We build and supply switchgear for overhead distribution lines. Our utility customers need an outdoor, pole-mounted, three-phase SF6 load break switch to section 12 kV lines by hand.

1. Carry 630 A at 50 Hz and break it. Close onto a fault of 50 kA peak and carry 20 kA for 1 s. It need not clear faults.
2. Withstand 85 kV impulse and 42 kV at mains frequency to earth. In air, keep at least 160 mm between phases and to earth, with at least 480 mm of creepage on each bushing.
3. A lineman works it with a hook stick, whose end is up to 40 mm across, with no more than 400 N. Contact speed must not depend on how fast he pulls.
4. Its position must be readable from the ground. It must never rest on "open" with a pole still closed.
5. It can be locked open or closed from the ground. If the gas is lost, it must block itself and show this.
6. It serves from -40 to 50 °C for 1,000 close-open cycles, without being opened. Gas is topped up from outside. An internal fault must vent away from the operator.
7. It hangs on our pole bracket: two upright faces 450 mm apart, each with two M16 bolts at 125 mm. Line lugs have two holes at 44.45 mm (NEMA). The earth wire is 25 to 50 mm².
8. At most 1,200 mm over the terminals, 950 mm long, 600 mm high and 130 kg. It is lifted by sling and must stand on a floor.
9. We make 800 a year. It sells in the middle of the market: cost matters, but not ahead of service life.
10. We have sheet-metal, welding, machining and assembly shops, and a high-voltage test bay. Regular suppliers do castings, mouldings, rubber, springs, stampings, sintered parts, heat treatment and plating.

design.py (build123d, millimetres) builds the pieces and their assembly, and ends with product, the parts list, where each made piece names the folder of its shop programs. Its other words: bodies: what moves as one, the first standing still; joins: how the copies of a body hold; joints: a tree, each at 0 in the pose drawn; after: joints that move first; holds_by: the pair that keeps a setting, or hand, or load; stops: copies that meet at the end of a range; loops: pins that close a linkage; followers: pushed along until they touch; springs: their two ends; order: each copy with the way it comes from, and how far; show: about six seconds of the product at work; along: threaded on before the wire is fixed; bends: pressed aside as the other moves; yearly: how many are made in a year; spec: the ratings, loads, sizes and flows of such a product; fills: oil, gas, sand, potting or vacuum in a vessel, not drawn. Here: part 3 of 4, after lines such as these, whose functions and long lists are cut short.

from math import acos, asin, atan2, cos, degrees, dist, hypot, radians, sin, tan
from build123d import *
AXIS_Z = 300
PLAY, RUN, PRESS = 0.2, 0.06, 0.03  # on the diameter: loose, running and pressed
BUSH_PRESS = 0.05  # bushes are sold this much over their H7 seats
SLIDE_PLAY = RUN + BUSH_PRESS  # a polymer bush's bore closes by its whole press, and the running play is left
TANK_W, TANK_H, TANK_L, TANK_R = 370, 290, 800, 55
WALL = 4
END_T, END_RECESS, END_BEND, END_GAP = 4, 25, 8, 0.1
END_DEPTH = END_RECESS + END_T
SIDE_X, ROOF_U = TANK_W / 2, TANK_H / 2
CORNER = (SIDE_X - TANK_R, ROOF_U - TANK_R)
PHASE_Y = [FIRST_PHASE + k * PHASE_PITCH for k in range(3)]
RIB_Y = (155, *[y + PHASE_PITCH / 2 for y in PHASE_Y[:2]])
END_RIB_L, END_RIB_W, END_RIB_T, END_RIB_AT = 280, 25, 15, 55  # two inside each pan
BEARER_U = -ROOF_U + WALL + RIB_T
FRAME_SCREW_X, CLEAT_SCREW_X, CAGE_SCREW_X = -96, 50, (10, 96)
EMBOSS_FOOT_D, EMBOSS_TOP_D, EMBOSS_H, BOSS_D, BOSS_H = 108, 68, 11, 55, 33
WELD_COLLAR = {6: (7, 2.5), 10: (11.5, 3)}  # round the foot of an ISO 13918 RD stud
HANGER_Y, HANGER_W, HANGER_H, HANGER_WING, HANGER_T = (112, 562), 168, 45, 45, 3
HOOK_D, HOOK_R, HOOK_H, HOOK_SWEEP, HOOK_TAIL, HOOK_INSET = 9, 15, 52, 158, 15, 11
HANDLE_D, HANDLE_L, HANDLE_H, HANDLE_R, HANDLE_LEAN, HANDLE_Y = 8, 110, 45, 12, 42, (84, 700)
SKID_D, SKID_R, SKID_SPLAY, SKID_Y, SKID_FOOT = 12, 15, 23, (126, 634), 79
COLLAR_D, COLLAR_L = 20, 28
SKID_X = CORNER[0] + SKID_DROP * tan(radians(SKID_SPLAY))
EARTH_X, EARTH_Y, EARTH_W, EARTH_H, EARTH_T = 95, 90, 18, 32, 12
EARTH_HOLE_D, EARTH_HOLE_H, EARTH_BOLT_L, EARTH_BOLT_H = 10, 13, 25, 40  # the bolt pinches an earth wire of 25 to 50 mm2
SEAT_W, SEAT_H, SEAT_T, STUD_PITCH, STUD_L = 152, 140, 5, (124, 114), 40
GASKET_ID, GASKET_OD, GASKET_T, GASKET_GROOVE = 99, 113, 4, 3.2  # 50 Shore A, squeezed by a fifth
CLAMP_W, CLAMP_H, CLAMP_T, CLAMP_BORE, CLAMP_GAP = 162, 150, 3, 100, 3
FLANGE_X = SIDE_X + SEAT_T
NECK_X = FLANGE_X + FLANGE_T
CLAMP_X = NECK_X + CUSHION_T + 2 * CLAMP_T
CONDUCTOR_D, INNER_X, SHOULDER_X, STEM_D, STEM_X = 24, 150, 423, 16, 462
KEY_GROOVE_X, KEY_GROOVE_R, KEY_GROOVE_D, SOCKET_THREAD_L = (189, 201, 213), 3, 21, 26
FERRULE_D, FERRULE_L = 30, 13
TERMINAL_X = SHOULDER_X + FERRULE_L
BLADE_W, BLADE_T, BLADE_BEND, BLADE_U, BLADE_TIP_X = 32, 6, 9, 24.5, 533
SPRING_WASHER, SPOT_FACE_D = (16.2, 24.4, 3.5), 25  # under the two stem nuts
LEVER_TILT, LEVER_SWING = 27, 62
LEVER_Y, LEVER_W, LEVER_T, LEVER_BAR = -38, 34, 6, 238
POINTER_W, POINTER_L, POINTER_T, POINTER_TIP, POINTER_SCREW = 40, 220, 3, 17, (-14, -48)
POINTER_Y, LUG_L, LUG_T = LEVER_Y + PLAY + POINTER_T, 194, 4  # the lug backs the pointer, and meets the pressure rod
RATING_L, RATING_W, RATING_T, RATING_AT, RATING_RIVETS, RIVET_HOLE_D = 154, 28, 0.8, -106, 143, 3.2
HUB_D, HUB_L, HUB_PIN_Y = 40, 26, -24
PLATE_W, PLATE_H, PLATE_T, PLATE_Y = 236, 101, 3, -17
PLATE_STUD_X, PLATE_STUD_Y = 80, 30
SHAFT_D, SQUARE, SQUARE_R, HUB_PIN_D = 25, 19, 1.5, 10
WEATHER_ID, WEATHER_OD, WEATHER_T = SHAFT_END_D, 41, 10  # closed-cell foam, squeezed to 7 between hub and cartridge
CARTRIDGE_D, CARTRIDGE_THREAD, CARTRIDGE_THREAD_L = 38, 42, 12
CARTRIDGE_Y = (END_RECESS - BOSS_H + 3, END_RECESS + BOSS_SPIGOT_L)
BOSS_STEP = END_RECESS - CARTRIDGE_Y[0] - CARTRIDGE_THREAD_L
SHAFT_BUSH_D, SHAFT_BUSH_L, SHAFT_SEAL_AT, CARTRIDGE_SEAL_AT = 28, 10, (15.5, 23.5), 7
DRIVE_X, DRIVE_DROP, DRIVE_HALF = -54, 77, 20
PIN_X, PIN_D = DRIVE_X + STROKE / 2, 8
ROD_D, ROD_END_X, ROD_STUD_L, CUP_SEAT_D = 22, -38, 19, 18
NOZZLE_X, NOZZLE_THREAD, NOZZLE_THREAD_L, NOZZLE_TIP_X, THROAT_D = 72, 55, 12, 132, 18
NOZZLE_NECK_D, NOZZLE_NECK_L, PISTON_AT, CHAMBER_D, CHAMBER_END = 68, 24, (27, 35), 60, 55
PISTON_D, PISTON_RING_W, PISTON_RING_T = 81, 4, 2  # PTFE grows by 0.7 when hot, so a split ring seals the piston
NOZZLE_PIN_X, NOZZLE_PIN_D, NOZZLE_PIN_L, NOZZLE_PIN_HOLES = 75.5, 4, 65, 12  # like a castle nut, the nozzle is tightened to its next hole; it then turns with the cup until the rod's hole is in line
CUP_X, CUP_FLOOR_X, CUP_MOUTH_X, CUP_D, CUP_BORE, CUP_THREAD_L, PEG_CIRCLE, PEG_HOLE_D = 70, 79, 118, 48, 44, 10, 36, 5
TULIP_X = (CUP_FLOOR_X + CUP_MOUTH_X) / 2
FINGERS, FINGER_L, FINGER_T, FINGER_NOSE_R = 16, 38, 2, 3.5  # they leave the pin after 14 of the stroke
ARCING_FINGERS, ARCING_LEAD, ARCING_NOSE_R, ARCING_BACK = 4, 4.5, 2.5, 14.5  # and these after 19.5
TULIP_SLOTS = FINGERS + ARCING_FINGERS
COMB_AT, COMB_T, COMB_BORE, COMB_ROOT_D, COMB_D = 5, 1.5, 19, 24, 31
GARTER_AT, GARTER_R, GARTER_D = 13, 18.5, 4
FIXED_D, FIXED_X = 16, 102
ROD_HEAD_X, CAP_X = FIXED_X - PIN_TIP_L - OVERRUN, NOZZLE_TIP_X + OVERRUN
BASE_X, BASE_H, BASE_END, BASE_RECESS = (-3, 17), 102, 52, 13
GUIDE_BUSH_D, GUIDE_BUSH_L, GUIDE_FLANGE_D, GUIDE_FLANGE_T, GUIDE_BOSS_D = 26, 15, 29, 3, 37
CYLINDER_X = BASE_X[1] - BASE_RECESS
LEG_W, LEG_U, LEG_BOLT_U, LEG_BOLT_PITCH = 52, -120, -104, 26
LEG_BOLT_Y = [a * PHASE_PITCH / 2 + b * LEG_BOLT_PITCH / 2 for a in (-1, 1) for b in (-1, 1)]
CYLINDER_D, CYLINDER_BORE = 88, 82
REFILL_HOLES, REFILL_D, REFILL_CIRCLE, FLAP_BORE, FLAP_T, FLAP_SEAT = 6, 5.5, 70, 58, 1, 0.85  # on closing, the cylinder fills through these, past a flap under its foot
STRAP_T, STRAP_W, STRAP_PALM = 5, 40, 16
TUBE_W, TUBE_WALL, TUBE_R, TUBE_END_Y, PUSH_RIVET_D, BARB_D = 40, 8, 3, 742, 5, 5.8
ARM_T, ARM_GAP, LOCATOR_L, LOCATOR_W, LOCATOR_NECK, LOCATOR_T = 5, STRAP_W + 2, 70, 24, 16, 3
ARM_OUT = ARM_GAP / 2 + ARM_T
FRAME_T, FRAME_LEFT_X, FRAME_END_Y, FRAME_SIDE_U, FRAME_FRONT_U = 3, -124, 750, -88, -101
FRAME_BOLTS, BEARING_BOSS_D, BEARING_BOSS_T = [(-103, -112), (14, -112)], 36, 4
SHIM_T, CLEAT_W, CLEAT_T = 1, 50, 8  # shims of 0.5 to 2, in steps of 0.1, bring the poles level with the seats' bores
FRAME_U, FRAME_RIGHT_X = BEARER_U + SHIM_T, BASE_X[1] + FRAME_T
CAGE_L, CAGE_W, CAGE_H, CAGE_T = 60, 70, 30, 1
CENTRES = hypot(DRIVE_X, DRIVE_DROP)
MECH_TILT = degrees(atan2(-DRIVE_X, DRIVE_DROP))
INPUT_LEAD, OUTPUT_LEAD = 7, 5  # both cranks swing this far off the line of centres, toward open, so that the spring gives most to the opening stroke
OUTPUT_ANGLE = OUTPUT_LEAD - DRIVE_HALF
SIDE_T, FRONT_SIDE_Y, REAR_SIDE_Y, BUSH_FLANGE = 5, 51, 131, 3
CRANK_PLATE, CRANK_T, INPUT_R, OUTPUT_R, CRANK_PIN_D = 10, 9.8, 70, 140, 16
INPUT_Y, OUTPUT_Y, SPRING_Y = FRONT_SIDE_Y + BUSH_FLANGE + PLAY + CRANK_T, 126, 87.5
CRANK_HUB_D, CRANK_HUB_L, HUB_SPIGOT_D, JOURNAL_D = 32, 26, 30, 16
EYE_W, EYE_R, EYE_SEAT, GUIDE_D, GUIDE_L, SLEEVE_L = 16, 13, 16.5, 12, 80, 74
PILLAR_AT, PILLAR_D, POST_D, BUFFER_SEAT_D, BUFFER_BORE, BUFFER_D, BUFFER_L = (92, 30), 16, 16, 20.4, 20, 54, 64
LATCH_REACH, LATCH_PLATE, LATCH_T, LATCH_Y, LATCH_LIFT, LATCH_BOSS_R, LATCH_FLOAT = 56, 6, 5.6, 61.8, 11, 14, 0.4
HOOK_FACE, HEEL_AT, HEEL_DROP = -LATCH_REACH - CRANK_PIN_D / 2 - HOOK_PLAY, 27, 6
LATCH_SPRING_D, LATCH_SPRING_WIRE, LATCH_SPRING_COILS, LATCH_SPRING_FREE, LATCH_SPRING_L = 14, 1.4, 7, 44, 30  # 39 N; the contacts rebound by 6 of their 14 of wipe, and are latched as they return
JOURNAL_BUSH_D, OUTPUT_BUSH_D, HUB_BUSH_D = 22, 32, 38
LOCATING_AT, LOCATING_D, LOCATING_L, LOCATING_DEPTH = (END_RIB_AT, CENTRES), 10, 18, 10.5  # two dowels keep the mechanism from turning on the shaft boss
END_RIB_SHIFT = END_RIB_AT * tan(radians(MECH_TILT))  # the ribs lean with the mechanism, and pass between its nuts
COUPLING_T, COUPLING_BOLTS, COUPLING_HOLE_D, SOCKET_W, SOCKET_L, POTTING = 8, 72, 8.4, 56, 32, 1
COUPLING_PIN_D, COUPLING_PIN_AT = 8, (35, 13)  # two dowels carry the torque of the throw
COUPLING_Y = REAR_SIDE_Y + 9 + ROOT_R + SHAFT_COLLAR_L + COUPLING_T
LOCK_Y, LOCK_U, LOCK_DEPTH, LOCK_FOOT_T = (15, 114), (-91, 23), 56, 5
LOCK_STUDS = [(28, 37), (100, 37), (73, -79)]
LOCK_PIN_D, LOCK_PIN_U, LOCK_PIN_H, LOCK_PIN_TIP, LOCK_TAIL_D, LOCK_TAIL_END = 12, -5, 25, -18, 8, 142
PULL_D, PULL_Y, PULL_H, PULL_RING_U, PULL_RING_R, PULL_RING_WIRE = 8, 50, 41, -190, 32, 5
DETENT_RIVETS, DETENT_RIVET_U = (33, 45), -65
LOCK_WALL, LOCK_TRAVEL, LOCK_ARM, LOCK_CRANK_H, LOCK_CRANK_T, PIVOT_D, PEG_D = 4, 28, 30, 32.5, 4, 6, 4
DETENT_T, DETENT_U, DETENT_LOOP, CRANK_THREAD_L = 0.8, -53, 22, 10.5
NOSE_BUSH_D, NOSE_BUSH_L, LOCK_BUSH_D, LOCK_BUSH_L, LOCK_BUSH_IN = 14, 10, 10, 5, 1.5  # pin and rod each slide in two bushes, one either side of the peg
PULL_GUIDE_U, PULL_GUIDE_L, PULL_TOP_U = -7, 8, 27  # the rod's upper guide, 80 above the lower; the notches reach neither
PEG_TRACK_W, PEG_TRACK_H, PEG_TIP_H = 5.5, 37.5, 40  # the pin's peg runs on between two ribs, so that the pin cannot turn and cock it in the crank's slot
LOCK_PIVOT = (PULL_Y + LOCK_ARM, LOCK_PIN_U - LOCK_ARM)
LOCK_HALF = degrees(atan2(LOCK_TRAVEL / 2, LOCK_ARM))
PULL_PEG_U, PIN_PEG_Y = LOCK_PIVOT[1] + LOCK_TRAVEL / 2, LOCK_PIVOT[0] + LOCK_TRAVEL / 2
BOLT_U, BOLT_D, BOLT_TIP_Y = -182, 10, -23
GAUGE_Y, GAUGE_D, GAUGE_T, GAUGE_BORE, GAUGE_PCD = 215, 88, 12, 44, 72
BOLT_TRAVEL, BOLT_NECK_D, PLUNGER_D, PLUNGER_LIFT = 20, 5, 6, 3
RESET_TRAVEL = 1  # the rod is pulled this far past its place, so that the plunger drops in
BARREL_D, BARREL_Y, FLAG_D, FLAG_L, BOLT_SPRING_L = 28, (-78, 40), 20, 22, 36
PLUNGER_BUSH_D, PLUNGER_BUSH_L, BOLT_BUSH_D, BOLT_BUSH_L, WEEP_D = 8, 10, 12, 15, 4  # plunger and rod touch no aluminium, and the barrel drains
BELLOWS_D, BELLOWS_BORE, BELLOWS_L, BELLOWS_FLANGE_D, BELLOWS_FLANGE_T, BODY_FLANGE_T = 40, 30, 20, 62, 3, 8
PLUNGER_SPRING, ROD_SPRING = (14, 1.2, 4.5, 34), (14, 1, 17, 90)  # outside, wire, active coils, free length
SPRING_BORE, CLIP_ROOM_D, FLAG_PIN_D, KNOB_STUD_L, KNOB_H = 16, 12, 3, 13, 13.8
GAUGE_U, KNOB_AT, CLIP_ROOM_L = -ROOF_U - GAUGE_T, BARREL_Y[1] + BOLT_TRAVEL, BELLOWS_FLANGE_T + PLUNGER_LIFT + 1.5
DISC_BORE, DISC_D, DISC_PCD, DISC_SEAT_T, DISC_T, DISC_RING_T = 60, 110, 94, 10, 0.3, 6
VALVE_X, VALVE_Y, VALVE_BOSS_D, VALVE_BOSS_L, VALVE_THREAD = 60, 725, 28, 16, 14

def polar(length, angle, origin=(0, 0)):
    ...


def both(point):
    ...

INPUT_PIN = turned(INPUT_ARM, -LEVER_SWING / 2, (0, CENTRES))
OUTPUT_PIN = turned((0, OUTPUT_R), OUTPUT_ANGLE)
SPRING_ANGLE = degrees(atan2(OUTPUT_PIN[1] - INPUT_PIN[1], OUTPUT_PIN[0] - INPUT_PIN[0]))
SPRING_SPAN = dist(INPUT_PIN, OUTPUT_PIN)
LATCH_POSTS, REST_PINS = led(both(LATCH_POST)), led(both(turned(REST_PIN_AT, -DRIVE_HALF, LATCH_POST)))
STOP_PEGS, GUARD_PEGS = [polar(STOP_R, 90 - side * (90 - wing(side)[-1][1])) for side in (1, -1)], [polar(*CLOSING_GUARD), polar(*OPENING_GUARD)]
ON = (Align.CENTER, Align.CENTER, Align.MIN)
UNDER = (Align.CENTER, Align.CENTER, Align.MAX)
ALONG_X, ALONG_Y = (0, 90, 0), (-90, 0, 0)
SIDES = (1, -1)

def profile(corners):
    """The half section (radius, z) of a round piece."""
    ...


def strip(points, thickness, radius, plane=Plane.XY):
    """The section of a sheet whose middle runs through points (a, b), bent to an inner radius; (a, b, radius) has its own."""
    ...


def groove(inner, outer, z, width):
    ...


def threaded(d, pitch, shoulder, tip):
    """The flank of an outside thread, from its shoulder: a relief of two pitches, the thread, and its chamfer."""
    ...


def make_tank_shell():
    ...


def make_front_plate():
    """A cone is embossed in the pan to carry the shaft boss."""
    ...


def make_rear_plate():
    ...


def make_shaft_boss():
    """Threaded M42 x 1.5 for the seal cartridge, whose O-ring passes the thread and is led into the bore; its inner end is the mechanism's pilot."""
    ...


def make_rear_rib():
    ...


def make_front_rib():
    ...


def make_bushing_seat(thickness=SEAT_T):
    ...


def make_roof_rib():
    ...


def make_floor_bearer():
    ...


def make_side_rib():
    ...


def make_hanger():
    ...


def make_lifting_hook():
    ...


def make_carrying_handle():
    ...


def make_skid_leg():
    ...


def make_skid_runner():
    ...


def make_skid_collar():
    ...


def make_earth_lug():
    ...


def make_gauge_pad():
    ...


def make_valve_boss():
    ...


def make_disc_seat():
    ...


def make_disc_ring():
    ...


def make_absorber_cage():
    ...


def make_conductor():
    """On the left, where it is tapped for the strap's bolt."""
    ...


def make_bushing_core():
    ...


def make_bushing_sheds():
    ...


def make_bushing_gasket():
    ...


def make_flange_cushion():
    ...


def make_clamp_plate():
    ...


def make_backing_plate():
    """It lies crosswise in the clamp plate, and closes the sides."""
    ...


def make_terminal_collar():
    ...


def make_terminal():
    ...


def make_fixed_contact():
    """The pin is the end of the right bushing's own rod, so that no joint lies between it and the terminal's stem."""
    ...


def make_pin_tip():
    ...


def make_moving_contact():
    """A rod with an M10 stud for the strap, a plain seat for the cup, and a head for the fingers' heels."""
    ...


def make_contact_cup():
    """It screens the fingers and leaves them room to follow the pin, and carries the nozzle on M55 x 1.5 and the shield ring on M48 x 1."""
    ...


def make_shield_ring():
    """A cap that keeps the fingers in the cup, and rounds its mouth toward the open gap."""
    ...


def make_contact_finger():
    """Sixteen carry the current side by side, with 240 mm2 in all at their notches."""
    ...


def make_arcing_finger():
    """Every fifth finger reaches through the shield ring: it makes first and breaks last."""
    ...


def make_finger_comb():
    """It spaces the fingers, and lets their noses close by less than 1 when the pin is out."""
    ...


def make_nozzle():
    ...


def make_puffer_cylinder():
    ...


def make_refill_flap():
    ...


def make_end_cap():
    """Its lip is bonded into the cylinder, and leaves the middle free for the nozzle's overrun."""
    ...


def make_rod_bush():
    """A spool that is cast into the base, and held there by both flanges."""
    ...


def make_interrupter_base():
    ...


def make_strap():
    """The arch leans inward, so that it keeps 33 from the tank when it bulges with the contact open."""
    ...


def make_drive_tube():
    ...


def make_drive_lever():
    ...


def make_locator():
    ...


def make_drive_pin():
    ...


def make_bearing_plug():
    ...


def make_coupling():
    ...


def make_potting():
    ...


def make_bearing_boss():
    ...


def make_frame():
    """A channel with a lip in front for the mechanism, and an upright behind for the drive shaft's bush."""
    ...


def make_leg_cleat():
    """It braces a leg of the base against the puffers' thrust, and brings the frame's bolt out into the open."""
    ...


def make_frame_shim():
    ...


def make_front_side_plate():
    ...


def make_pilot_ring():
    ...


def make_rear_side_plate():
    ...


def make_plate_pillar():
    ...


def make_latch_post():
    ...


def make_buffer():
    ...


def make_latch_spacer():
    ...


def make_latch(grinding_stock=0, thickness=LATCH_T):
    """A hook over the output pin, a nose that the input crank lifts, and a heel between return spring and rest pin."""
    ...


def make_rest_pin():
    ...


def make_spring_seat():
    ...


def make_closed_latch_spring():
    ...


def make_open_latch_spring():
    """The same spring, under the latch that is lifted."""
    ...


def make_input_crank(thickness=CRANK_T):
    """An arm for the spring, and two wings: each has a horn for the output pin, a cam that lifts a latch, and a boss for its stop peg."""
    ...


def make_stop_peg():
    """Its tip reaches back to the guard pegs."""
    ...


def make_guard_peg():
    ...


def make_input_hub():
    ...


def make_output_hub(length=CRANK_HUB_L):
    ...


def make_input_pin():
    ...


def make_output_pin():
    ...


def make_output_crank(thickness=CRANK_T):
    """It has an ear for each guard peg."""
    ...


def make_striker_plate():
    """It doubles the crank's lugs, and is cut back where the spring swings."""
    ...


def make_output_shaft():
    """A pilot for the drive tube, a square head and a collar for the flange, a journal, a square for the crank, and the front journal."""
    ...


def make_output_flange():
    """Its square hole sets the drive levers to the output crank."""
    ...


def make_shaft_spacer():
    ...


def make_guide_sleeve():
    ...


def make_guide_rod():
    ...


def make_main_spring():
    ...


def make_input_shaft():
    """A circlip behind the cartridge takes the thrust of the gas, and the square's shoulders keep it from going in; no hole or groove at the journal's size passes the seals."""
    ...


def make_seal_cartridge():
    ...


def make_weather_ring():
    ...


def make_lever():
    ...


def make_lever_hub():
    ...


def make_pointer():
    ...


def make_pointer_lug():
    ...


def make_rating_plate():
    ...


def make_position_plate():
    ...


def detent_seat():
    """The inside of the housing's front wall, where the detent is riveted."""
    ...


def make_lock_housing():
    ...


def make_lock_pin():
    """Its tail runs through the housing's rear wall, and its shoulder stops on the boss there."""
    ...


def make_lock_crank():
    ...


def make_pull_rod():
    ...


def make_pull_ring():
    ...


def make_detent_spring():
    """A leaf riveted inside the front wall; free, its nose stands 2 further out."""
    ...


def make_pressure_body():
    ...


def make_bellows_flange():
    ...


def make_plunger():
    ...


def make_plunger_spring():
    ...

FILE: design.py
def make_pressure_rod():
    r, tip, tail = BOLT_D / 2, BOLT_TIP_Y - GAUGE_Y, KNOB_AT + KNOB_STUD_L
    with BuildPart() as rod:
        revolve(profile([(0, tip), (r, tip, 2), (r, KNOB_AT), *threaded(6, 1, KNOB_AT, tail), (0, tail)]), Axis.Z)  # M6 for the reset knob
        revolve(groove(BOLT_NECK_D, BOLT_D, PLUNGER_D / 2, -PLUNGER_D - RESET_TRAVEL - 0.5), Axis.Z, mode=Mode.SUBTRACT)
        with Locations((0, 0, BARREL_Y[0] + FLAG_L / 2)):
            Cylinder((FLAG_PIN_D - PRESS) / 2, FLAG_D, rotation=ALONG_X, mode=Mode.SUBTRACT)
    return rod.part


def make_warning_flag():
    with BuildPart() as flag:
        Cylinder(FLAG_D / 2 - PLAY, FLAG_L)
        Hole((BOLT_D + 0.1) / 2)
        Cylinder(FLAG_PIN_D / 2, 2 * FLAG_D, rotation=ALONG_X, mode=Mode.SUBTRACT)
    return flag.part


def make_rod_spring():
    return coil(*ROD_SPRING[:2], BOLT_SPRING_L)


# ---------------------------------------------------------------- Plain and bought parts

def ring(bore, outside, length):
    with BuildPart() as part:
        Cylinder(outside / 2, length, align=ON)
        Hole(bore / 2)
    return part.part


def coil(outside, wire, length):
    return ring(outside - 2 * wire, outside, length)


def o_ring(bore, cord):
    with BuildPart() as part:
        Torus((bore + cord) / 2, cord / 2)
    return part.part


HEXAGON = {6: (10, 4, 5.2), 8: (13, 5.3, 6.8), 10: (16, 6.4, 8.4), 12: (18, 7.5, 10.8), 16: (24, 10, 14.8)}  # across flats, bolt head, nut
WASHER = {6: (6.4, 12, 1.6), 8: (8.4, 16, 1.6), 10: (10.5, 20, 2)}
CONICAL = {8: (8.4, 18, 2), 10: (10.5, 23, 2.5), 12: (13, 29, 3)}


def hexagon(flat, height):
    corner = flat / 2 / cos(radians(30))
    bevel = 0.8 * (corner - flat / 2)
    with BuildPart() as part:
        with BuildSketch():
            RegularPolygon(corner, 6)
        extrude(amount=height)
        revolve(profile([(0, 0), (flat / 2 - 0.1, 0), (corner + 0.1, bevel), (corner + 0.1, height - bevel), (flat / 2 - 0.1, height), (0, height)]), Axis.Z, mode=Mode.INTERSECT)
    return part.part


def make_nut(d, insert=0):
    flat, _, height = HEXAGON[d]
    with BuildPart() as nut:
        add(hexagon(flat, height))
        Cylinder(flat / 2 - 1, height + insert, align=ON)
        Hole(d / 2)
    return nut.part


def make_thin_nut(d):
    with BuildPart() as nut:
        add(hexagon(HEXAGON[d][0], d / 2))
        Hole(d / 2)
    return nut.part


def make_knurled_nut():
    with BuildPart() as nut:
        revolve(profile([(3, 0), (6, 0), (6, KNOB_H - 6), (12, KNOB_H - 6), (12, KNOB_H), (3, KNOB_H)]), Axis.Z)
    return nut.part


def make_washer(d):
    return ring(*WASHER[d])


def make_bolt(d, length):
    with BuildPart() as bolt:
        Cylinder(d / 2, length, align=UNDER)
        chamfer(bolt.edges().sort_by(Axis.Z)[0], 0.6)
        add(hexagon(*HEXAGON[d][:2]))
    return bolt.part


def make_cap_screw(d, length, head, key):
    with BuildPart() as screw:
        revolve(profile([(0, -length), (d / 2 - 0.6, -length), (d / 2, 0.6 - length), (d / 2, 0), (head / 2, 0), (head / 2, d, d / 10), (0, d)]), Axis.Z)
        with BuildSketch(Plane.XY.offset(d)):
            RegularPolygon(key / 2, 6, major_radius=False)
        extrude(amount=-0.55 * d, mode=Mode.SUBTRACT)
    return screw.part


def make_button_screw():
    with BuildPart() as screw:
        revolve(profile([(0, -8), (1.9, -8), (2.5, -7.4), (2.5, 0), (4.75, 0), (4.75, 0.5), (2.9, 2.75, 2), (0, 2.75)]), Axis.Z)
        with BuildSketch(Plane.XY.offset(2.75)):
            RegularPolygon(3 / 2, 6, major_radius=False)
        extrude(amount=-2, mode=Mode.SUBTRACT)
    return screw.part


def make_shoulder_screw():
    grip, shoulder = LOCK_CRANK_T + 1, (PIVOT_D - RUN) / 2
    with BuildPart() as screw:
        revolve(profile([(0, -9), (2.5, -9), (2.5, 0), (shoulder, 0), (shoulder, grip), (5, grip), (5, grip + 4.5, 0.5), (0, grip + 4.5)]), Axis.Z)
        with BuildSketch(Plane.XY.offset(grip + 4.5)):
            RegularPolygon(3 / 2, 6, major_radius=False)
        extrude(amount=-2.5, mode=Mode.SUBTRACT)
    return screw.part


def make_stud(d, length):
    collar, height = WELD_COLLAR[d]
    with BuildPart() as stud:
        Cylinder(d / 2, length, align=ON)
        chamfer(stud.edges().sort_by(Axis.Z)[-1], d / 10)
        Cone(collar / 2, d / 2, height, align=ON)
    return stud.part


def make_dowel(d, length):
    with BuildPart() as dowel:
        Cylinder(d / 2, length, align=ON)
        chamfer(dowel.edges().filter_by(GeomType.CIRCLE), d / 10)
    return dowel.part


def make_rivet(grip):
    with BuildPart() as rivet:
        revolve(profile([(0, 1.8), (2.6, 1.8, 1.7), (2.6, 0), (1.5, 0), (1.5, -grip), (2.6, -grip), (2.6, -grip - 1.8, 1.7), (0, -grip - 1.8)]), Axis.Z)
    return rivet.part


def make_push_rivet():
    r, grip = PUSH_RIVET_D / 2, LOCATOR_T + TUBE_WALL + PLAY
    with BuildPart() as rivet:
        revolve(profile([(0, 2), (2 * r, 2, 1.5), (2 * r, 0), (r, 0), (r, -grip), (BARB_D / 2, -grip), (r - 1, -15), (0, -15)]), Axis.Z)
        with Locations((0, 0, -2)):
            Box(1.6, 4 * r, 15, align=UNDER, mode=Mode.SUBTRACT)
    return rivet.part


def make_clip(seat, outside, thickness, mouth):
    with BuildPart() as clip:
        add(ring(seat, outside, thickness))
        Box(outside, mouth, thickness, align=(Align.MIN, Align.CENTER, Align.MIN), mode=Mode.SUBTRACT)
    return clip.part


def make_flanged_bush(bore, outside, length):
    """The flange is as thick as the wall, and stands out by as much."""
    wall = (outside - bore) / 2
    with BuildPart() as bush:
        Cylinder((outside + BUSH_PRESS) / 2, length - wall, align=ON)
        Cylinder(outside / 2 + wall, wall, align=UNDER)
        Hole(bore / 2)
    return bush.part


def make_rupture_disc():
    r = DISC_BORE / 2 - 1
    with BuildPart() as disc:
        revolve(strip([(0, 7), (r / 2, 7), (r, DISC_T / 2), (DISC_D / 2, DISC_T / 2)], DISC_T, 3, Plane.XZ), Axis.Z)
        with PolarLocations(DISC_PCD / 2, 6):
            Hole(6.6 / 2)
    return disc.part


def make_fill_valve():
    with BuildPart() as valve:
        add(hexagon(22, 10))
        Cylinder(VALVE_THREAD / 2, 13, align=UNDER)
        Cylinder(16 / 2, 24, align=ON)
        Hole(5 / 2)
    return valve.part


def make_valve_cap():
    with BuildPart() as cap:
        add(hexagon(22, 16))
        Cylinder(16 / 2, 12, align=ON, mode=Mode.SUBTRACT)
    return cap.part


def make_sieve_bag():
    with BuildPart() as bag:
        Box(CAGE_L, CAGE_W, CAGE_H, align=ON)
        fillet(bag.edges(), 6)
    return bag.part


# ---------------------------------------------------------------- Places

def point(x, y, u):
    return [x, y, AXIS_Z + u]


def up(x, y, u):
    return Pos(*point(x, y, u))


def down(x, y, u):
    return up(x, y, u) * Rot(180, 0, 0)


def fore(x, y, u, turn=0):
    """The piece's z points to the front; turn is anticlockwise seen from there."""
    return up(x, y, u) * Rot(90, 0, 0) * Rot(0, 0, turn)


def aft(x, y, u, turn=0):
    return fore(x, y, u, turn) * FLIP


def outward(side, x, y, u=0):
    """The piece's z points out of the right (1) or left (-1) side, and its y upward."""
    return Location(Plane(point(side * x, y, u), x_dir=(0, side, 0), z_dir=(side, 0, 0)))


def mech(place, y, turn=0):
    return fore(DRIVE_X, y, -DRIVE_DROP, -MECH_TILT) * Pos(*place) * Rot(0, 0, turn)


def on_drive(y):
    return fore(DRIVE_X, y, -DRIVE_DROP, -DRIVE_HALF)


def on_input(y):
    return mech((0, CENTRES), y, -LEVER_SWING / 2)


def on_lever(y):
    return fore(0, y, 0, -LEVER_TILT)


def on_spring(length):
    return mech(INPUT_PIN, SPRING_Y, SPRING_ANGLE - 90) * Rot(*ALONG_Y) * Pos(0, 0, length)


def on_latch(side):
    """The middle plane of the closed (1) or open (-1) position's latch, at rest."""
    return mech(LATCH_POSTS[SIDES.index(side)], LATCH_Y - LATCH_T / 2, OUTPUT_LEAD - side * DRIVE_HALF) * Rot(0, 90 - 90 * side, 0)


def on_seat(side, height=0):
    return on_latch(side) * Pos(HEEL_AT, height - HEEL_DROP - LATCH_SPRING_L) * Rot(*ALONG_Y)


def on_lock(y, u, height):
    return outward(1, SIDE_X + height, y, u)


def bushings(x, sides=SIDES):
    return [outward(side, x, y) for side in sides for y in PHASE_Y]


def studs(x):
    return [place * Pos(a * STUD_PITCH[0] / 2, b * STUD_PITCH[1] / 2) for place in bushings(x) for a in SIDES for b in SIDES]


def poles(x):
    return [outward(1, x, y) for y in PHASE_Y]


def tulips(arcing):
    """The places of the arcing fingers, or of the others."""
    return [p * Rot(0, 0, k * 360 / TULIP_SLOTS) * Rot(*ALONG_X) * Pos(0, 0, -FINGER_T / 2) for p in poles(TULIP_X) for k in slots(arcing)]


def slots(arcing):
    return [k for k in range(TULIP_SLOTS) if (k % (TULIP_SLOTS // ARCING_FINGERS) == 0) == arcing]


def end_ribs(y):
    return [mech((0, CENTRES), y, turn) * Pos(END_RIB_AT, END_RIB_SHIFT) * FLIP for turn in (0, 180)]


def circle(place, diameter, count, start=0):
    return [place * Pos(*polar(diameter / 2, start + k * 360 / count)) for k in range(count)]


def copies(piece, places):
    return [place * piece for place in places]


def spot(place):
    return list(place.position)


FLIP = Rot(180, 0, 0)
HANDLE_FOOT = polar(TANK_R, HANDLE_LEAN, CORNER)
HANGERS = [up(0, y, ROOF_U) * Rot(0, 0, turn) for y, turn in zip(HANGER_Y, (0, 180))]
STRAPS = [up((ROD_END_X - INNER_X) / 2, y, 0) for y in PHASE_Y]
SKID_U = COLLAR_D / 2 - AXIS_Z
FRAME_SCREWS = [up(FRAME_SCREW_X, y, FRAME_U + FRAME_T) for y in RIB_Y[1:]]
CLEAT_SCREWS = [up(CLEAT_SCREW_X, y, FRAME_U + CLEAT_T) for y in RIB_Y[1:]]
MECHANISM_SCREWS = [aft(x, REAR_SIDE_Y + SIDE_T + FRAME_T, u) for x, u in FRAME_BOLTS]
PILLARS = both(PILLAR_AT) + LATCH_POSTS
PILLAR_ENDS = [mech(p, REAR_SIDE_Y + SIDE_T) * FLIP for p in PILLARS] + [mech(p, FRONT_SIDE_Y - SIDE_T) for p in PILLARS]
CAGE_SCREWS = [down(x, RIB_Y[-1], -BEARER_U - CAGE_T) for x in CAGE_SCREW_X]
CAGE_X = sum(CAGE_SCREW_X) / 2
DISC_Y = TANK_L - END_RECESS + DISC_SEAT_T
VALVE_U = -ROOF_U - VALVE_BOSS_L
FLAG_Y = GAUGE_Y + BARREL_Y[0] + FLAG_L / 2

if __name__ == "__main__":
    assembly = Compound(children=[
        up(0, 0, 0) * make_tank_shell(),  # Tank shell
        fore(0, END_DEPTH, 0) * make_front_plate(),  # Front plate
        aft(0, TANK_L - END_DEPTH, 0) * make_rear_plate(),  # Rear plate
        fore(0, END_RECESS, 0) * make_shaft_boss(),  # Shaft boss
        *copies(make_front_rib(), end_ribs(END_DEPTH)),  # Front rib
        *copies(make_rear_rib(), end_ribs(TANK_L - END_DEPTH - END_RIB_T)),  # Rear rib
        *copies(make_dowel(LOCATING_D, LOCATING_L), [mech(p, END_DEPTH + END_RIB_T - LOCATING_L / 2) * FLIP for p in both(LOCATING_AT)]),  # Locating pin
        *copies(make_bushing_seat(), bushings(SIDE_X)),  # Bushing seat
        *copies(make_stud(10, STUD_L), studs(FLANGE_X)),  # Seat stud
        *copies(make_roof_rib(), [up(0, y, ROOF_U - WALL) for y in RIB_Y]),  # Roof rib
        *copies(make_floor_bearer(), [up(0, y, BEARER_U) for y in RIB_Y]),  # Floor bearer
        *copies(make_side_rib(), [fore(0, y, 0, turn) for turn in (0, 180) for y in RIB_Y]),  # Side rib
        *copies(make_hanger(), HANGERS),  # Hanger
        *copies(make_lifting_hook(), [h * Pos(s * (HANGER_W + HOOK_D) / 2, HOOK_INSET) * Rot(0, 0, 90 - 90 * s) for h in HANGERS for s in SIDES]),  # Lifting hook
        *copies(make_carrying_handle(), [up(s * HANDLE_FOOT[0], y, HANDLE_FOOT[1]) * Rot(0, s * (90 - HANDLE_LEAN), 90) for s in SIDES for y in HANDLE_Y]),  # Carrying handle
        *copies(make_skid_leg(), [up(s * SKID_X, y, SKID_U) * Rot(0, -s * SKID_SPLAY, 90 * e) for s in SIDES for y, e in zip(SKID_Y, SIDES)]),  # Skid leg
        *copies(make_skid_collar(), [aft(s * SKID_X, y + e * SKID_FOOT, SKID_U) for s in SIDES for y, e in zip(SKID_Y, SIDES)]),  # Skid collar
        *copies(make_skid_runner(), [aft(s * SKID_X, sum(SKID_Y) / 2, SKID_U) for s in SIDES]),  # Skid runner
        *copies(make_stud(6, 16), [on_lock(*p, 0) for p in LOCK_STUDS] + [down(s * PLATE_STUD_X, PLATE_STUD_Y, -ROOF_U) for s in SIDES]),  # Small stud
        up(EARTH_X, EARTH_Y, ROOF_U) * make_earth_lug(),  # Earth lug
        up(EARTH_X, EARTH_Y, ROOF_U + EARTH_BOLT_H) * make_bolt(8, EARTH_BOLT_L),  # Earth bolt
        up(EARTH_X, EARTH_Y, ROOF_U + EARTH_H) * make_thin_nut(8),  # Earth nut
        down(0, GAUGE_Y, -ROOF_U) * make_gauge_pad(),  # Gauge pad
        down(VALVE_X, VALVE_Y, -ROOF_U) * make_valve_boss(),  # Valve boss
        down(VALVE_X, VALVE_Y, VALVE_U) * ring(VALVE_THREAD + PLAY, 20, 1.5),  # Valve washer
        down(VALVE_X, VALVE_Y, VALVE_U - 1.5) * make_fill_valve(),  # Fill valve
        down(VALVE_X, VALVE_Y, VALVE_U - 1.5 - 12) * make_valve_cap(),  # Valve cap
        aft(0, TANK_L - END_RECESS, 0) * make_disc_seat(),  # Disc seat
        aft(0, DISC_Y - 1, 0) * o_ring(70, 2.5),  # Disc O-ring
        aft(0, DISC_Y, 0) * make_rupture_disc(),  # Rupture disc
        aft(0, DISC_Y + DISC_T, 0) * make_disc_ring(),  # Disc ring
        *copies(make_bolt(6, 14), circle(aft(0, DISC_Y + DISC_T + DISC_RING_T, 0), DISC_PCD, 6)),  # Disc bolt
        down(CAGE_X, RIB_Y[-1], -BEARER_U) * make_sieve_bag(),  # Sieve bag
        down(CAGE_X, RIB_Y[-1], -BEARER_U) * make_absorber_cage(),  # Absorber cage
        *copies(make_bolt(8, 12), [p * Pos(0, 0, CONICAL[8][2]) for p in CAGE_SCREWS]),  # Cage bolt

        *copies(make_conductor(), bushings(FLANGE_X, [-1])),  # Conductor
        *copies(make_bushing_core(), bushings(FLANGE_X)),  # Bushing core
        *copies(make_bushing_sheds(), bushings(FLANGE_X)),  # Bushing sheds
        *copies(make_bushing_gasket(), bushings(FLANGE_X - (GASKET_T - GASKET_GROOVE) / 2)),  # Bushing gasket
        *copies(make_flange_cushion(), bushings(NECK_X)),  # Flange cushion

        *copies(make_backing_plate(), bushings(CLAMP_X - CLAMP_T)),  # Backing plate
        *copies(make_clamp_plate(), bushings(CLAMP_X)),  # Clamp plate
        *copies(ring(*CONICAL[10]), studs(CLAMP_X)),  # Clamp washer
        *copies(make_nut(10), studs(CLAMP_X + CONICAL[10][2])),  # Clamp nut
        *copies(make_terminal_collar(), bushings(SHOULDER_X)),  # Terminal collar
        *copies(make_terminal(), bushings(TERMINAL_X)),  # Terminal
        *copies(ring(*SPRING_WASHER), bushings(TERMINAL_X + BLADE_T)),  # Terminal washer
        *copies(make_thin_nut(STEM_D), [p for k in (0, 1) for p in bushings(TERMINAL_X + BLADE_T + SPRING_WASHER[2] + k * STEM_D / 2)]),  # Terminal nut

        *copies(make_fixed_contact(), poles(FLANGE_X)),  # Fixed contact
        *copies(make_pin_tip(), poles(FIXED_X)),  # Pin tip
        *copies(make_moving_contact(), poles(0)),  # Moving contact
        *copies(make_contact_cup(), poles(0)),  # Contact cup
        *copies(make_contact_finger(), tulips(arcing=False)),  # Contact finger
        *copies(make_arcing_finger(), tulips(arcing=True)),  # Arcing finger
        *copies(make_finger_comb(), [p * Pos(0, 0, s * COMB_AT - COMB_T / 2) for p in poles(TULIP_X) for s in SIDES]),  # Finger comb
        *copies(o_ring(2 * GARTER_R - GARTER_D, GARTER_D), [p * Pos(0, 0, s * GARTER_AT) for p in poles(TULIP_X) for s in SIDES]),  # Garter spring
        *copies(make_shield_ring(), poles(CUP_MOUTH_X)),  # Shield ring
        *copies(make_nozzle(), poles(NOZZLE_X)),  # Nozzle
        *copies(make_clip(2.4, NOZZLE_PIN_D + PRESS, NOZZLE_PIN_L, 0.3), [p * Rot(*ALONG_Y) * Pos(0, 0, -NOZZLE_PIN_L / 2) for p in poles(NOZZLE_PIN_X)]),  # Nozzle pin
        *copies(make_clip(CYLINDER_BORE - 2 * PISTON_RING_T, CYLINDER_BORE, PISTON_RING_W, 2), poles(NOZZLE_X + (sum(PISTON_AT) - PISTON_RING_W) / 2)),  # Piston ring
        *copies(make_refill_flap(), poles(CYLINDER_X)),  # Refill flap
        *copies(make_puffer_cylinder(), poles(CYLINDER_X + FLAP_SEAT)),  # Puffer cylinder
        *copies(make_end_cap(), poles(CAP_X)),  # End cap
        outward(1, BASE_X[0], PHASE_Y[1]) * make_interrupter_base(),  # Interrupter base
        *copies(make_rod_bush(), poles(CYLINDER_X - GUIDE_BUSH_L)),  # Rod bush
        *copies(make_strap(), STRAPS),  # Strap
        *copies(ring(*CONICAL[10]), [p * FLIP for p in poles(ROD_END_X - STRAP_T)]),  # Strap washer
        *copies(make_nut(10), [p * FLIP for p in poles(ROD_END_X - STRAP_T - CONICAL[10][2])]),  # Strap nut
        *copies(ring(*CONICAL[12]), poles(STRAP_T - INNER_X)),  # Palm washer
        *copies(make_bolt(12, 25), poles(STRAP_T + CONICAL[12][2] - INNER_X)),  # Strap bolt
        on_drive(TUBE_END_Y) * make_drive_tube(),  # Drive tube
        *copies(make_drive_lever(), [on_drive(y + d) for y in PHASE_Y for d in (-ARM_GAP / 2, ARM_OUT)]),  # Drive lever
        *copies(make_locator(), [on_drive(y) * Pos(0, TUBE_W / 2) * Rot(*ALONG_Y) for y in PHASE_Y]),  # Locator
        *copies(make_push_rivet(), [on_drive(y) * Pos(0, TUBE_W / 2 + LOCATOR_T) * Rot(*ALONG_Y) for y in PHASE_Y]),  # Locator rivet
        *copies(make_drive_pin(), [aft(PIN_X, y, 0) for y in PHASE_Y]),  # Drive pin
        *copies(make_clip(6, 12, 0.7, 4), [way(PIN_X, y, 0, -90) * Pos(0, 0, ARM_OUT + PLAY) for y in PHASE_Y for way in (fore, aft)]),  # Drive pin clip
        on_drive(TUBE_END_Y) * FLIP * make_bearing_plug(),  # Bearing plug
        on_drive(COUPLING_Y) * FLIP * make_coupling(),  # Coupling
        on_drive(COUPLING_Y + COUPLING_T) * FLIP * make_potting(),  # Potting
        *copies(make_cap_screw(8, 16, 13, 6), circle(on_drive(COUPLING_Y + COUPLING_T) * FLIP, COUPLING_BOLTS, 2)),  # Coupling screw
        *copies(make_dowel(COUPLING_PIN_D, 2 * COUPLING_T), [on_drive(COUPLING_Y + COUPLING_T) * Pos(*p) for p in both(COUPLING_PIN_AT)]),  # Coupling pin
        up(0, 0, FRAME_U) * make_frame(),  # Frame
        *copies(make_leg_cleat(), [fore(FRAME_RIGHT_X, y, FRAME_U) for y in RIB_Y[1:]]),  # Leg cleat
        *copies(make_frame_shim(), [up((FRAME_SCREW_X + CLEAT_SCREW_X) / 2, y, BEARER_U) for y in RIB_Y[1:]]),  # Frame shim
        *copies(make_flanged_bush(JOURNAL_D, JOURNAL_BUSH_D, 10), [mech((0, 0), FRONT_SIDE_Y), on_drive(FRAME_END_Y + FRAME_T + BEARING_BOSS_T)]),  # Journal bush
        on_drive(FRAME_END_Y + FRAME_T + BEARING_BOSS_T) * make_bearing_boss(),  # Bearing boss
        *copies(ring(*CONICAL[8]), FRAME_SCREWS + CLEAT_SCREWS + CAGE_SCREWS),  # Lock washer
        *copies(make_bolt(8, 16), [p * Pos(0, 0, CONICAL[8][2]) for p in FRAME_SCREWS]),  # Frame bolt
        *copies(make_bolt(8, 20), [p * Pos(0, 0, CONICAL[8][2]) for p in CLEAT_SCREWS]),  # Cleat bolt
        *copies(make_bolt(10, 25), MECHANISM_SCREWS),  # Mechanism bolt
        *copies(make_nut(10, 3.5), [fore(x, REAR_SIDE_Y, u) for x, u in FRAME_BOLTS]),  # Mechanism nut
        *copies(make_bolt(8, 45), [outward(1, FRAME_RIGHT_X + CLEAT_T, PHASE_Y[1] + y, LEG_BOLT_U) for y in LEG_BOLT_Y]),  # Base bolt
        *copies(make_washer(8), [outward(-1, -BASE_X[0], PHASE_Y[1] + y, LEG_BOLT_U) for y in LEG_BOLT_Y]),  # Base washer
        *copies(make_nut(8, 2.4), [outward(-1, WASHER[8][2] - BASE_X[0], PHASE_Y[1] + y, LEG_BOLT_U) for y in LEG_BOLT_Y]),  # Base nut

        mech((0, 0), FRONT_SIDE_Y) * make_front_side_plate(),  # Front side plate
        mech((0, CENTRES), FRONT_SIDE_Y - SIDE_T) * make_pilot_ring(),  # Pilot ring
        mech((0, 0), REAR_SIDE_Y + SIDE_T) * make_rear_side_plate(),  # Rear side plate
        *copies(make_plate_pillar(), [mech(p, REAR_SIDE_Y) for p in both(PILLAR_AT)]),  # Plate pillar
        *copies(make_latch_post(), [mech(p, REAR_SIDE_Y) for p in LATCH_POSTS]),  # Latch post
        *copies(ring(*CONICAL[10]), PILLAR_ENDS),  # Pillar washer
        *copies(make_nut(10), [p * Pos(0, 0, CONICAL[10][2]) for p in PILLAR_ENDS]),  # Pillar nut
        *copies(make_buffer(), [mech(p, REAR_SIDE_Y) for p in LATCH_POSTS]),  # Buffer
        *copies(make_latch_spacer(), [mech(p, LATCH_Y - LATCH_T) for p in LATCH_POSTS]),  # Latch spacer
        *copies(make_latch(), [on_latch(side) * Rot(0, 0, -lift) for side, lift in zip(SIDES, (0, LATCH_LIFT))]),  # Latch
        *copies(make_rest_pin(), [mech(p, LATCH_Y) for p in REST_PINS]),  # Rest pin
        *copies(make_spring_seat(), [on_seat(side) for side in SIDES]),  # Spring seat
        on_seat(1) * make_closed_latch_spring(),  # Closed latch spring
        on_seat(-1) * make_open_latch_spring(),  # Open latch spring
        on_input(INPUT_Y) * make_input_crank(),  # Input crank
        on_input(INPUT_Y) * make_input_hub(),  # Input hub
        on_input(FRONT_SIDE_Y) * make_flanged_bush(CRANK_HUB_D, HUB_BUSH_D, 12),  # Hub bush
        on_input(FRONT_SIDE_Y - 9 - PLAY) * make_clip(30.3, 38, 1.5, 4),  # Hub circlip
        mech(INPUT_PIN, INPUT_Y) * FLIP * make_input_pin(),  # Input pin
        *copies(make_stop_peg(), [on_input(INPUT_Y - CRANK_T + 1) * Pos(*p) * FLIP for p in STOP_PEGS]),  # Stop peg
        mech((0, 0), OUTPUT_Y, OUTPUT_ANGLE) * make_output_crank(),  # Output crank
        mech((0, 0), OUTPUT_Y, OUTPUT_ANGLE) * make_output_hub(),  # Output hub
        mech(OUTPUT_PIN, OUTPUT_Y - CRANK_T) * make_output_pin(),  # Output pin
        mech((0, 0), OUTPUT_Y - CRANK_T, OUTPUT_ANGLE) * make_striker_plate(),  # Striker plate
        *copies(make_guard_peg(), [mech((0, 0), OUTPUT_Y - 1, OUTPUT_ANGLE) * Pos(*p) for p in GUARD_PEGS]),  # Guard peg
        mech((0, 0), COUPLING_Y, OUTPUT_ANGLE) * make_output_shaft(),  # Output shaft
        on_drive(COUPLING_Y) * make_output_flange(),  # Output flange
        mech((0, 0), REAR_SIDE_Y) * FLIP * make_flanged_bush(SHAFT_D, OUTPUT_BUSH_D, 12),  # Output bush
        mech((0, 0), OUTPUT_Y - CRANK_HUB_L) * make_shaft_spacer(),  # Shaft spacer
        *copies(make_clip(12, 23, 1.3, 9), [mech(OUTPUT_PIN, SPRING_Y - EYE_W / 2 - PLAY, MECH_TILT + 180), mech(INPUT_PIN, SPRING_Y + EYE_W / 2 + PLAY, MECH_TILT - 90) * FLIP,
                                            mech((0, 0), FRONT_SIDE_Y - 7 - PLAY, MECH_TILT + 90)]),  # Mechanism clip
        on_spring(0) * make_guide_sleeve(),  # Guide sleeve
        on_spring(SPRING_SPAN) * FLIP * make_guide_rod(),  # Guide rod
        on_spring(EYE_SEAT) * make_main_spring(),  # Main spring

        on_input(INPUT_Y) * make_input_shaft(),  # Input shaft
        fore(0, CARTRIDGE_Y[1], 0) * make_seal_cartridge(),  # Seal cartridge
        *copies(ring(SHAFT_D, SHAFT_BUSH_D + BUSH_PRESS, SHAFT_BUSH_L), [aft(0, CARTRIDGE_Y[0], 0), fore(0, CARTRIDGE_Y[1], 0)]),  # Shaft bush
        *copies(o_ring(24.5, 3), [fore(0, CARTRIDGE_Y[1] - z, 0) for z in SHAFT_SEAL_AT]),  # Shaft O-ring
        fore(0, CARTRIDGE_Y[1] - CARTRIDGE_SEAL_AT, 0) * o_ring(33.5, 2.5),  # Cartridge O-ring
        on_input(CARTRIDGE_Y[1] + 0.1) * FLIP * make_clip(23.9, 31, 1.2, 3),  # Shaft circlip
        aft(0, (LEVER_Y + HUB_L + CARTRIDGE_Y[0] - WEATHER_T) / 2, 0) * make_weather_ring(),  # Weather ring
        on_lever(LEVER_Y) * make_lever(),  # Lever
        on_input(LEVER_Y) * make_lever_hub(),  # Lever hub
        on_input(HUB_PIN_Y) * Pos(-HUB_D / 2, 0) * Rot(*ALONG_X) * make_dowel(HUB_PIN_D, HUB_D),  # Hub pin
        on_lever(POINTER_Y) * make_pointer(),  # Pointer
        on_lever(POINTER_Y + LUG_T) * make_pointer_lug(),  # Pointer lug
        on_lever(POINTER_Y - POINTER_T) * Pos(*POINTER_SCREW) * make_button_screw(),  # Pointer screw
        on_lever(LEVER_Y - LEVER_T) * Pos(RATING_AT, 0) * make_rating_plate(),  # Rating plate
        *copies(make_rivet(LEVER_T + RATING_T), circle(on_lever(LEVER_Y - LEVER_T - RATING_T) * Pos(RATING_AT, 0), RATING_RIVETS, 2)),  # Rating rivet
        up(0, PLATE_Y, -ROOF_U) * make_position_plate(),  # Position plate
        *copies(make_washer(6), [on_lock(*p, LOCK_FOOT_T) for p in LOCK_STUDS] + [down(s * PLATE_STUD_X, PLATE_STUD_Y, -ROOF_U - PLATE_T) for s in SIDES]),  # Small washer
        *copies(make_nut(6), [on_lock(*p, LOCK_FOOT_T + WASHER[6][2]) for p in LOCK_STUDS] + [down(s * PLATE_STUD_X, PLATE_STUD_Y, -ROOF_U - PLATE_T - WASHER[6][2]) for s in SIDES]),  # Small nut

        on_lock(0, 0, 0) * make_lock_housing(),  # Lock housing
        aft(SIDE_X + LOCK_PIN_H, LOCK_Y[0] + LOCK_BUSH_IN, LOCK_PIN_U) * ring(LOCK_PIN_D + SLIDE_PLAY, NOSE_BUSH_D + BUSH_PRESS, NOSE_BUSH_L),  # Nose bush
        fore(SIDE_X + LOCK_PIN_H, LOCK_Y[1] - LOCK_BUSH_IN, LOCK_PIN_U) * ring(LOCK_TAIL_D + SLIDE_PLAY, LOCK_BUSH_D + BUSH_PRESS, LOCK_BUSH_L),  # Tail bush
        *copies(ring(PULL_D + SLIDE_PLAY, LOCK_BUSH_D + BUSH_PRESS, LOCK_BUSH_L), [up(SIDE_X + PULL_H, PULL_Y, u) for u in (LOCK_U[0] + LOCK_BUSH_IN, PULL_GUIDE_U - LOCK_BUSH_L / 2)]),  # Pull rod bush
        aft(SIDE_X + LOCK_PIN_H, LOCK_PIN_TIP, LOCK_PIN_U) * make_lock_pin(),  # Lock pin
        on_lock(*LOCK_PIVOT, LOCK_CRANK_H) * Rot(0, 0, 90 - LOCK_HALF) * make_lock_crank(),  # Lock crank
        on_lock(*LOCK_PIVOT, LOCK_CRANK_H + LOCK_CRANK_T) * FLIP * make_shoulder_screw(),  # Crank screw
        up(SIDE_X + PULL_H, PULL_Y, PULL_PEG_U) * make_pull_rod(),  # Pull rod
        on_lock(PULL_Y, PULL_RING_U, PULL_H) * make_pull_ring(),  # Pull ring
        *copies(make_dowel(PEG_D, 16), [on_lock(PULL_Y, PULL_PEG_U, LOCK_CRANK_H), on_lock(PIN_PEG_Y, LOCK_PIN_U, PEG_TIP_H) * FLIP]),  # Lock peg
        on_lock(0, 0, 0) * detent_seat() * make_detent_spring(),  # Detent spring
        *copies(make_rivet(LOCK_WALL + DETENT_T), [on_lock(0, 0, 0) * detent_seat() * Pos(DETENT_T, 0, h - PULL_H) * Rot(*ALONG_X) for h in DETENT_RIVETS]),  # Detent rivet

        up(0, GAUGE_Y, GAUGE_U) * make_pressure_body(),  # Pressure body
        down(0, GAUGE_Y, GAUGE_U - CLIP_ROOM_L) * ring(PLUNGER_D + SLIDE_PLAY, PLUNGER_BUSH_D + BUSH_PRESS, PLUNGER_BUSH_L),  # Plunger bush
        *copies(ring(BOLT_D + SLIDE_PLAY, BOLT_BUSH_D + BUSH_PRESS, BOLT_BUSH_L), [aft(0, FLAG_Y + FLAG_L / 2 + BOLT_SPRING_L, BOLT_U), fore(0, GAUGE_Y + BARREL_Y[1], BOLT_U)]),  # Barrel bush
        up(0, GAUGE_Y, GAUGE_U) * make_bellows_flange(),  # Bellows flange
        up(0, GAUGE_Y, GAUGE_U) * ring(BELLOWS_BORE, BELLOWS_D, BELLOWS_L),  # Bellows
        up(0, GAUGE_Y, GAUGE_U) * make_plunger(),  # Plunger
        up(0, GAUGE_Y, GAUGE_U) * make_plunger_spring(),  # Plunger spring
        down(0, GAUGE_Y, GAUGE_U - BELLOWS_FLANGE_T - PLUNGER_LIFT) * make_clip(4, 9, 0.7, 3),  # Plunger clip
        up(0, GAUGE_Y, GAUGE_U + 1) * o_ring(50, 2.5),  # Gauge O-ring
        *copies(make_cap_screw(5, 16, 8.5, 4), circle(down(0, GAUGE_Y, GAUGE_U - BODY_FLANGE_T), GAUGE_PCD, 4, 45)),  # Gauge screw
        aft(0, GAUGE_Y, BOLT_U) * make_pressure_rod(),  # Pressure rod
        aft(0, FLAG_Y, BOLT_U) * make_warning_flag(),  # Warning flag
        outward(1, -9, FLAG_Y, BOLT_U) * make_dowel(FLAG_PIN_D, 18),  # Flag pin
        aft(0, FLAG_Y + FLAG_L / 2, BOLT_U) * make_rod_spring(),  # Rod spring
        fore(0, GAUGE_Y + KNOB_AT + KNOB_H, BOLT_U) * make_knurled_nut(),  # Reset knob
    ])


# ---------------------------------------------------------------- Product

def names(piece, last, first=1):
    return [f"{piece}-{k}" for k in range(first, last + 1)]


def one(*pieces):
    return [f"{piece}-1" for piece in pieces]


def made(material, finish, *pieces, **more):
    return {piece: {"folder": piece.lower().replace(" ", "_"), "material": material, "finish": finish, **more} for piece in pieces}


def thread(male, d, pitch, start, end, at=(0, 0)):
    return {"male": male, "d": d, "pitch": pitch, "from": [*at, start], "to": [*at, end]}


def stud_thread(d, pitch, shoulder, tip):
    return thread(True, d, pitch, tip, threaded(d, pitch, shoulder, tip)[1][1])


def put(what, way=None, travel=0, **more):
    return {"put": [what] if isinstance(what, str) else what, **({"from": way, "travel": travel} if way else {}), **more}


def group(name, *steps):
    return {"group": name, "steps": list(steps)}


def slant(angle, length=1):
    """A way in the front view, anticlockwise from +x."""
    x, z = polar(length, angle)
    return [x, 0, z]


RIGHT, LEFT, BACK, FRONT, ABOVE, BELOW = [1, 0, 0], [-1, 0, 0], [0, 1, 0], [0, -1, 0], [0, 0, 1], [0, 0, -1]
GREY, BRIGHT, ZINC = "#cfcbc0 paint", "stainless steel", "zinc steel"
A2 = {"material": "stainless steel 304", "finish": BRIGHT}
PAINTED_A2 = {**A2, "finish": GREY}  # they take the top coat with the finished switch
BRONZE = {"material": "sintered bronze", "finish": "bronze"}
STEM_THREAD = stud_thread(STEM_D, 2, SHOULDER_X - FLANGE_X, STEM_X - FLANGE_X)
POLES, BUSHINGS = (1, 2, 3), range(1, 7)
CAST_IN = names("Fixed contact", 3) + names("Conductor", 3)


def side_of(bushing):
    return RIGHT if bushing <= 3 else LEFT


def fingers(pole):
    """A pole's fingers, in the order of their slots."""
    kinds = (("Contact finger", FINGERS, False), ("Arcing finger", ARCING_FINGERS, True))
    return [copy for _, copy in sorted(laid for piece, n, arcing in kinds for laid in zip(slots(arcing), names(piece, n * pole, n * (pole - 1) + 1)))]


def pair(piece, pole):
    return names(piece, 2 * pole, 2 * pole - 1)


pieces = {
    **made("stainless steel 304L", GREY, "Tank shell", "Front plate", "Rear plate", "Bushing seat", "Hanger"),
    **made("stainless steel 304L", GREY, "Shaft boss", threads=[thread(False, CARTRIDGE_THREAD, 1.5, BOSS_H, BOSS_STEP + 3)]),
    **made("stainless steel 304L", GREY, "Valve boss", threads=[thread(False, VALVE_THREAD, 1.5, VALVE_BOSS_L, 0)]),
    **made("stainless steel 304L", GREY, "Gauge pad", "Disc seat"),
    **made("stainless steel 304L", BRIGHT, "Roof rib", "Floor bearer", "Side rib", "Front rib", "Rear rib"),
    **made("stainless steel 304L", BRIGHT, "Earth lug", threads=[thread(False, 8, 1.25, EARTH_H, EARTH_HOLE_H + EARTH_HOLE_D / 2)]),
    **made("stainless steel 304", GREY, "Lifting hook", "Carrying handle", "Skid leg", "Skid collar", "Skid runner", "Clamp plate", "Backing plate", "Disc ring", "Lever", "Lever hub", "Pointer lug", "Position plate", "Lock pin"),
    **made("stainless steel 304", BRIGHT, "Absorber cage", "Frame shim", "Rating plate", "Finger comb", "Pull rod", "Bellows flange", "Plunger"),
    **made("stainless steel 17-4PH", BRIGHT, "Input shaft"),  # bar as sold, H1150
    **made("stainless steel 304", BRIGHT, "Pressure rod", threads=[stud_thread(6, 1, KNOB_AT, KNOB_AT + KNOB_STUD_L)]),
    **made("stainless spring steel 301", BRIGHT, "Plunger spring", "Rod spring"),
    **made("brass C260", "brass", "Lock crank"),
    **made("stainless steel 304", "white paint", "Pointer"),
    **made("stainless steel 304", "#cdd97a paint", "Pull ring"),
    **made("stainless spring steel 301", BRIGHT, "Detent spring", flexible=True),
    **made("copper ETP", "tin", "Conductor", threads=[STEM_THREAD, thread(False, 12, 1.75, INNER_X - FLANGE_X, INNER_X + SOCKET_THREAD_L - FLANGE_X)]),
    **made("copper ETP", "tin", "Terminal collar", threads=[thread(False, STEM_D, 2, 0, FERRULE_L)]),
    **made("copper ETP", "tin", "Terminal"),
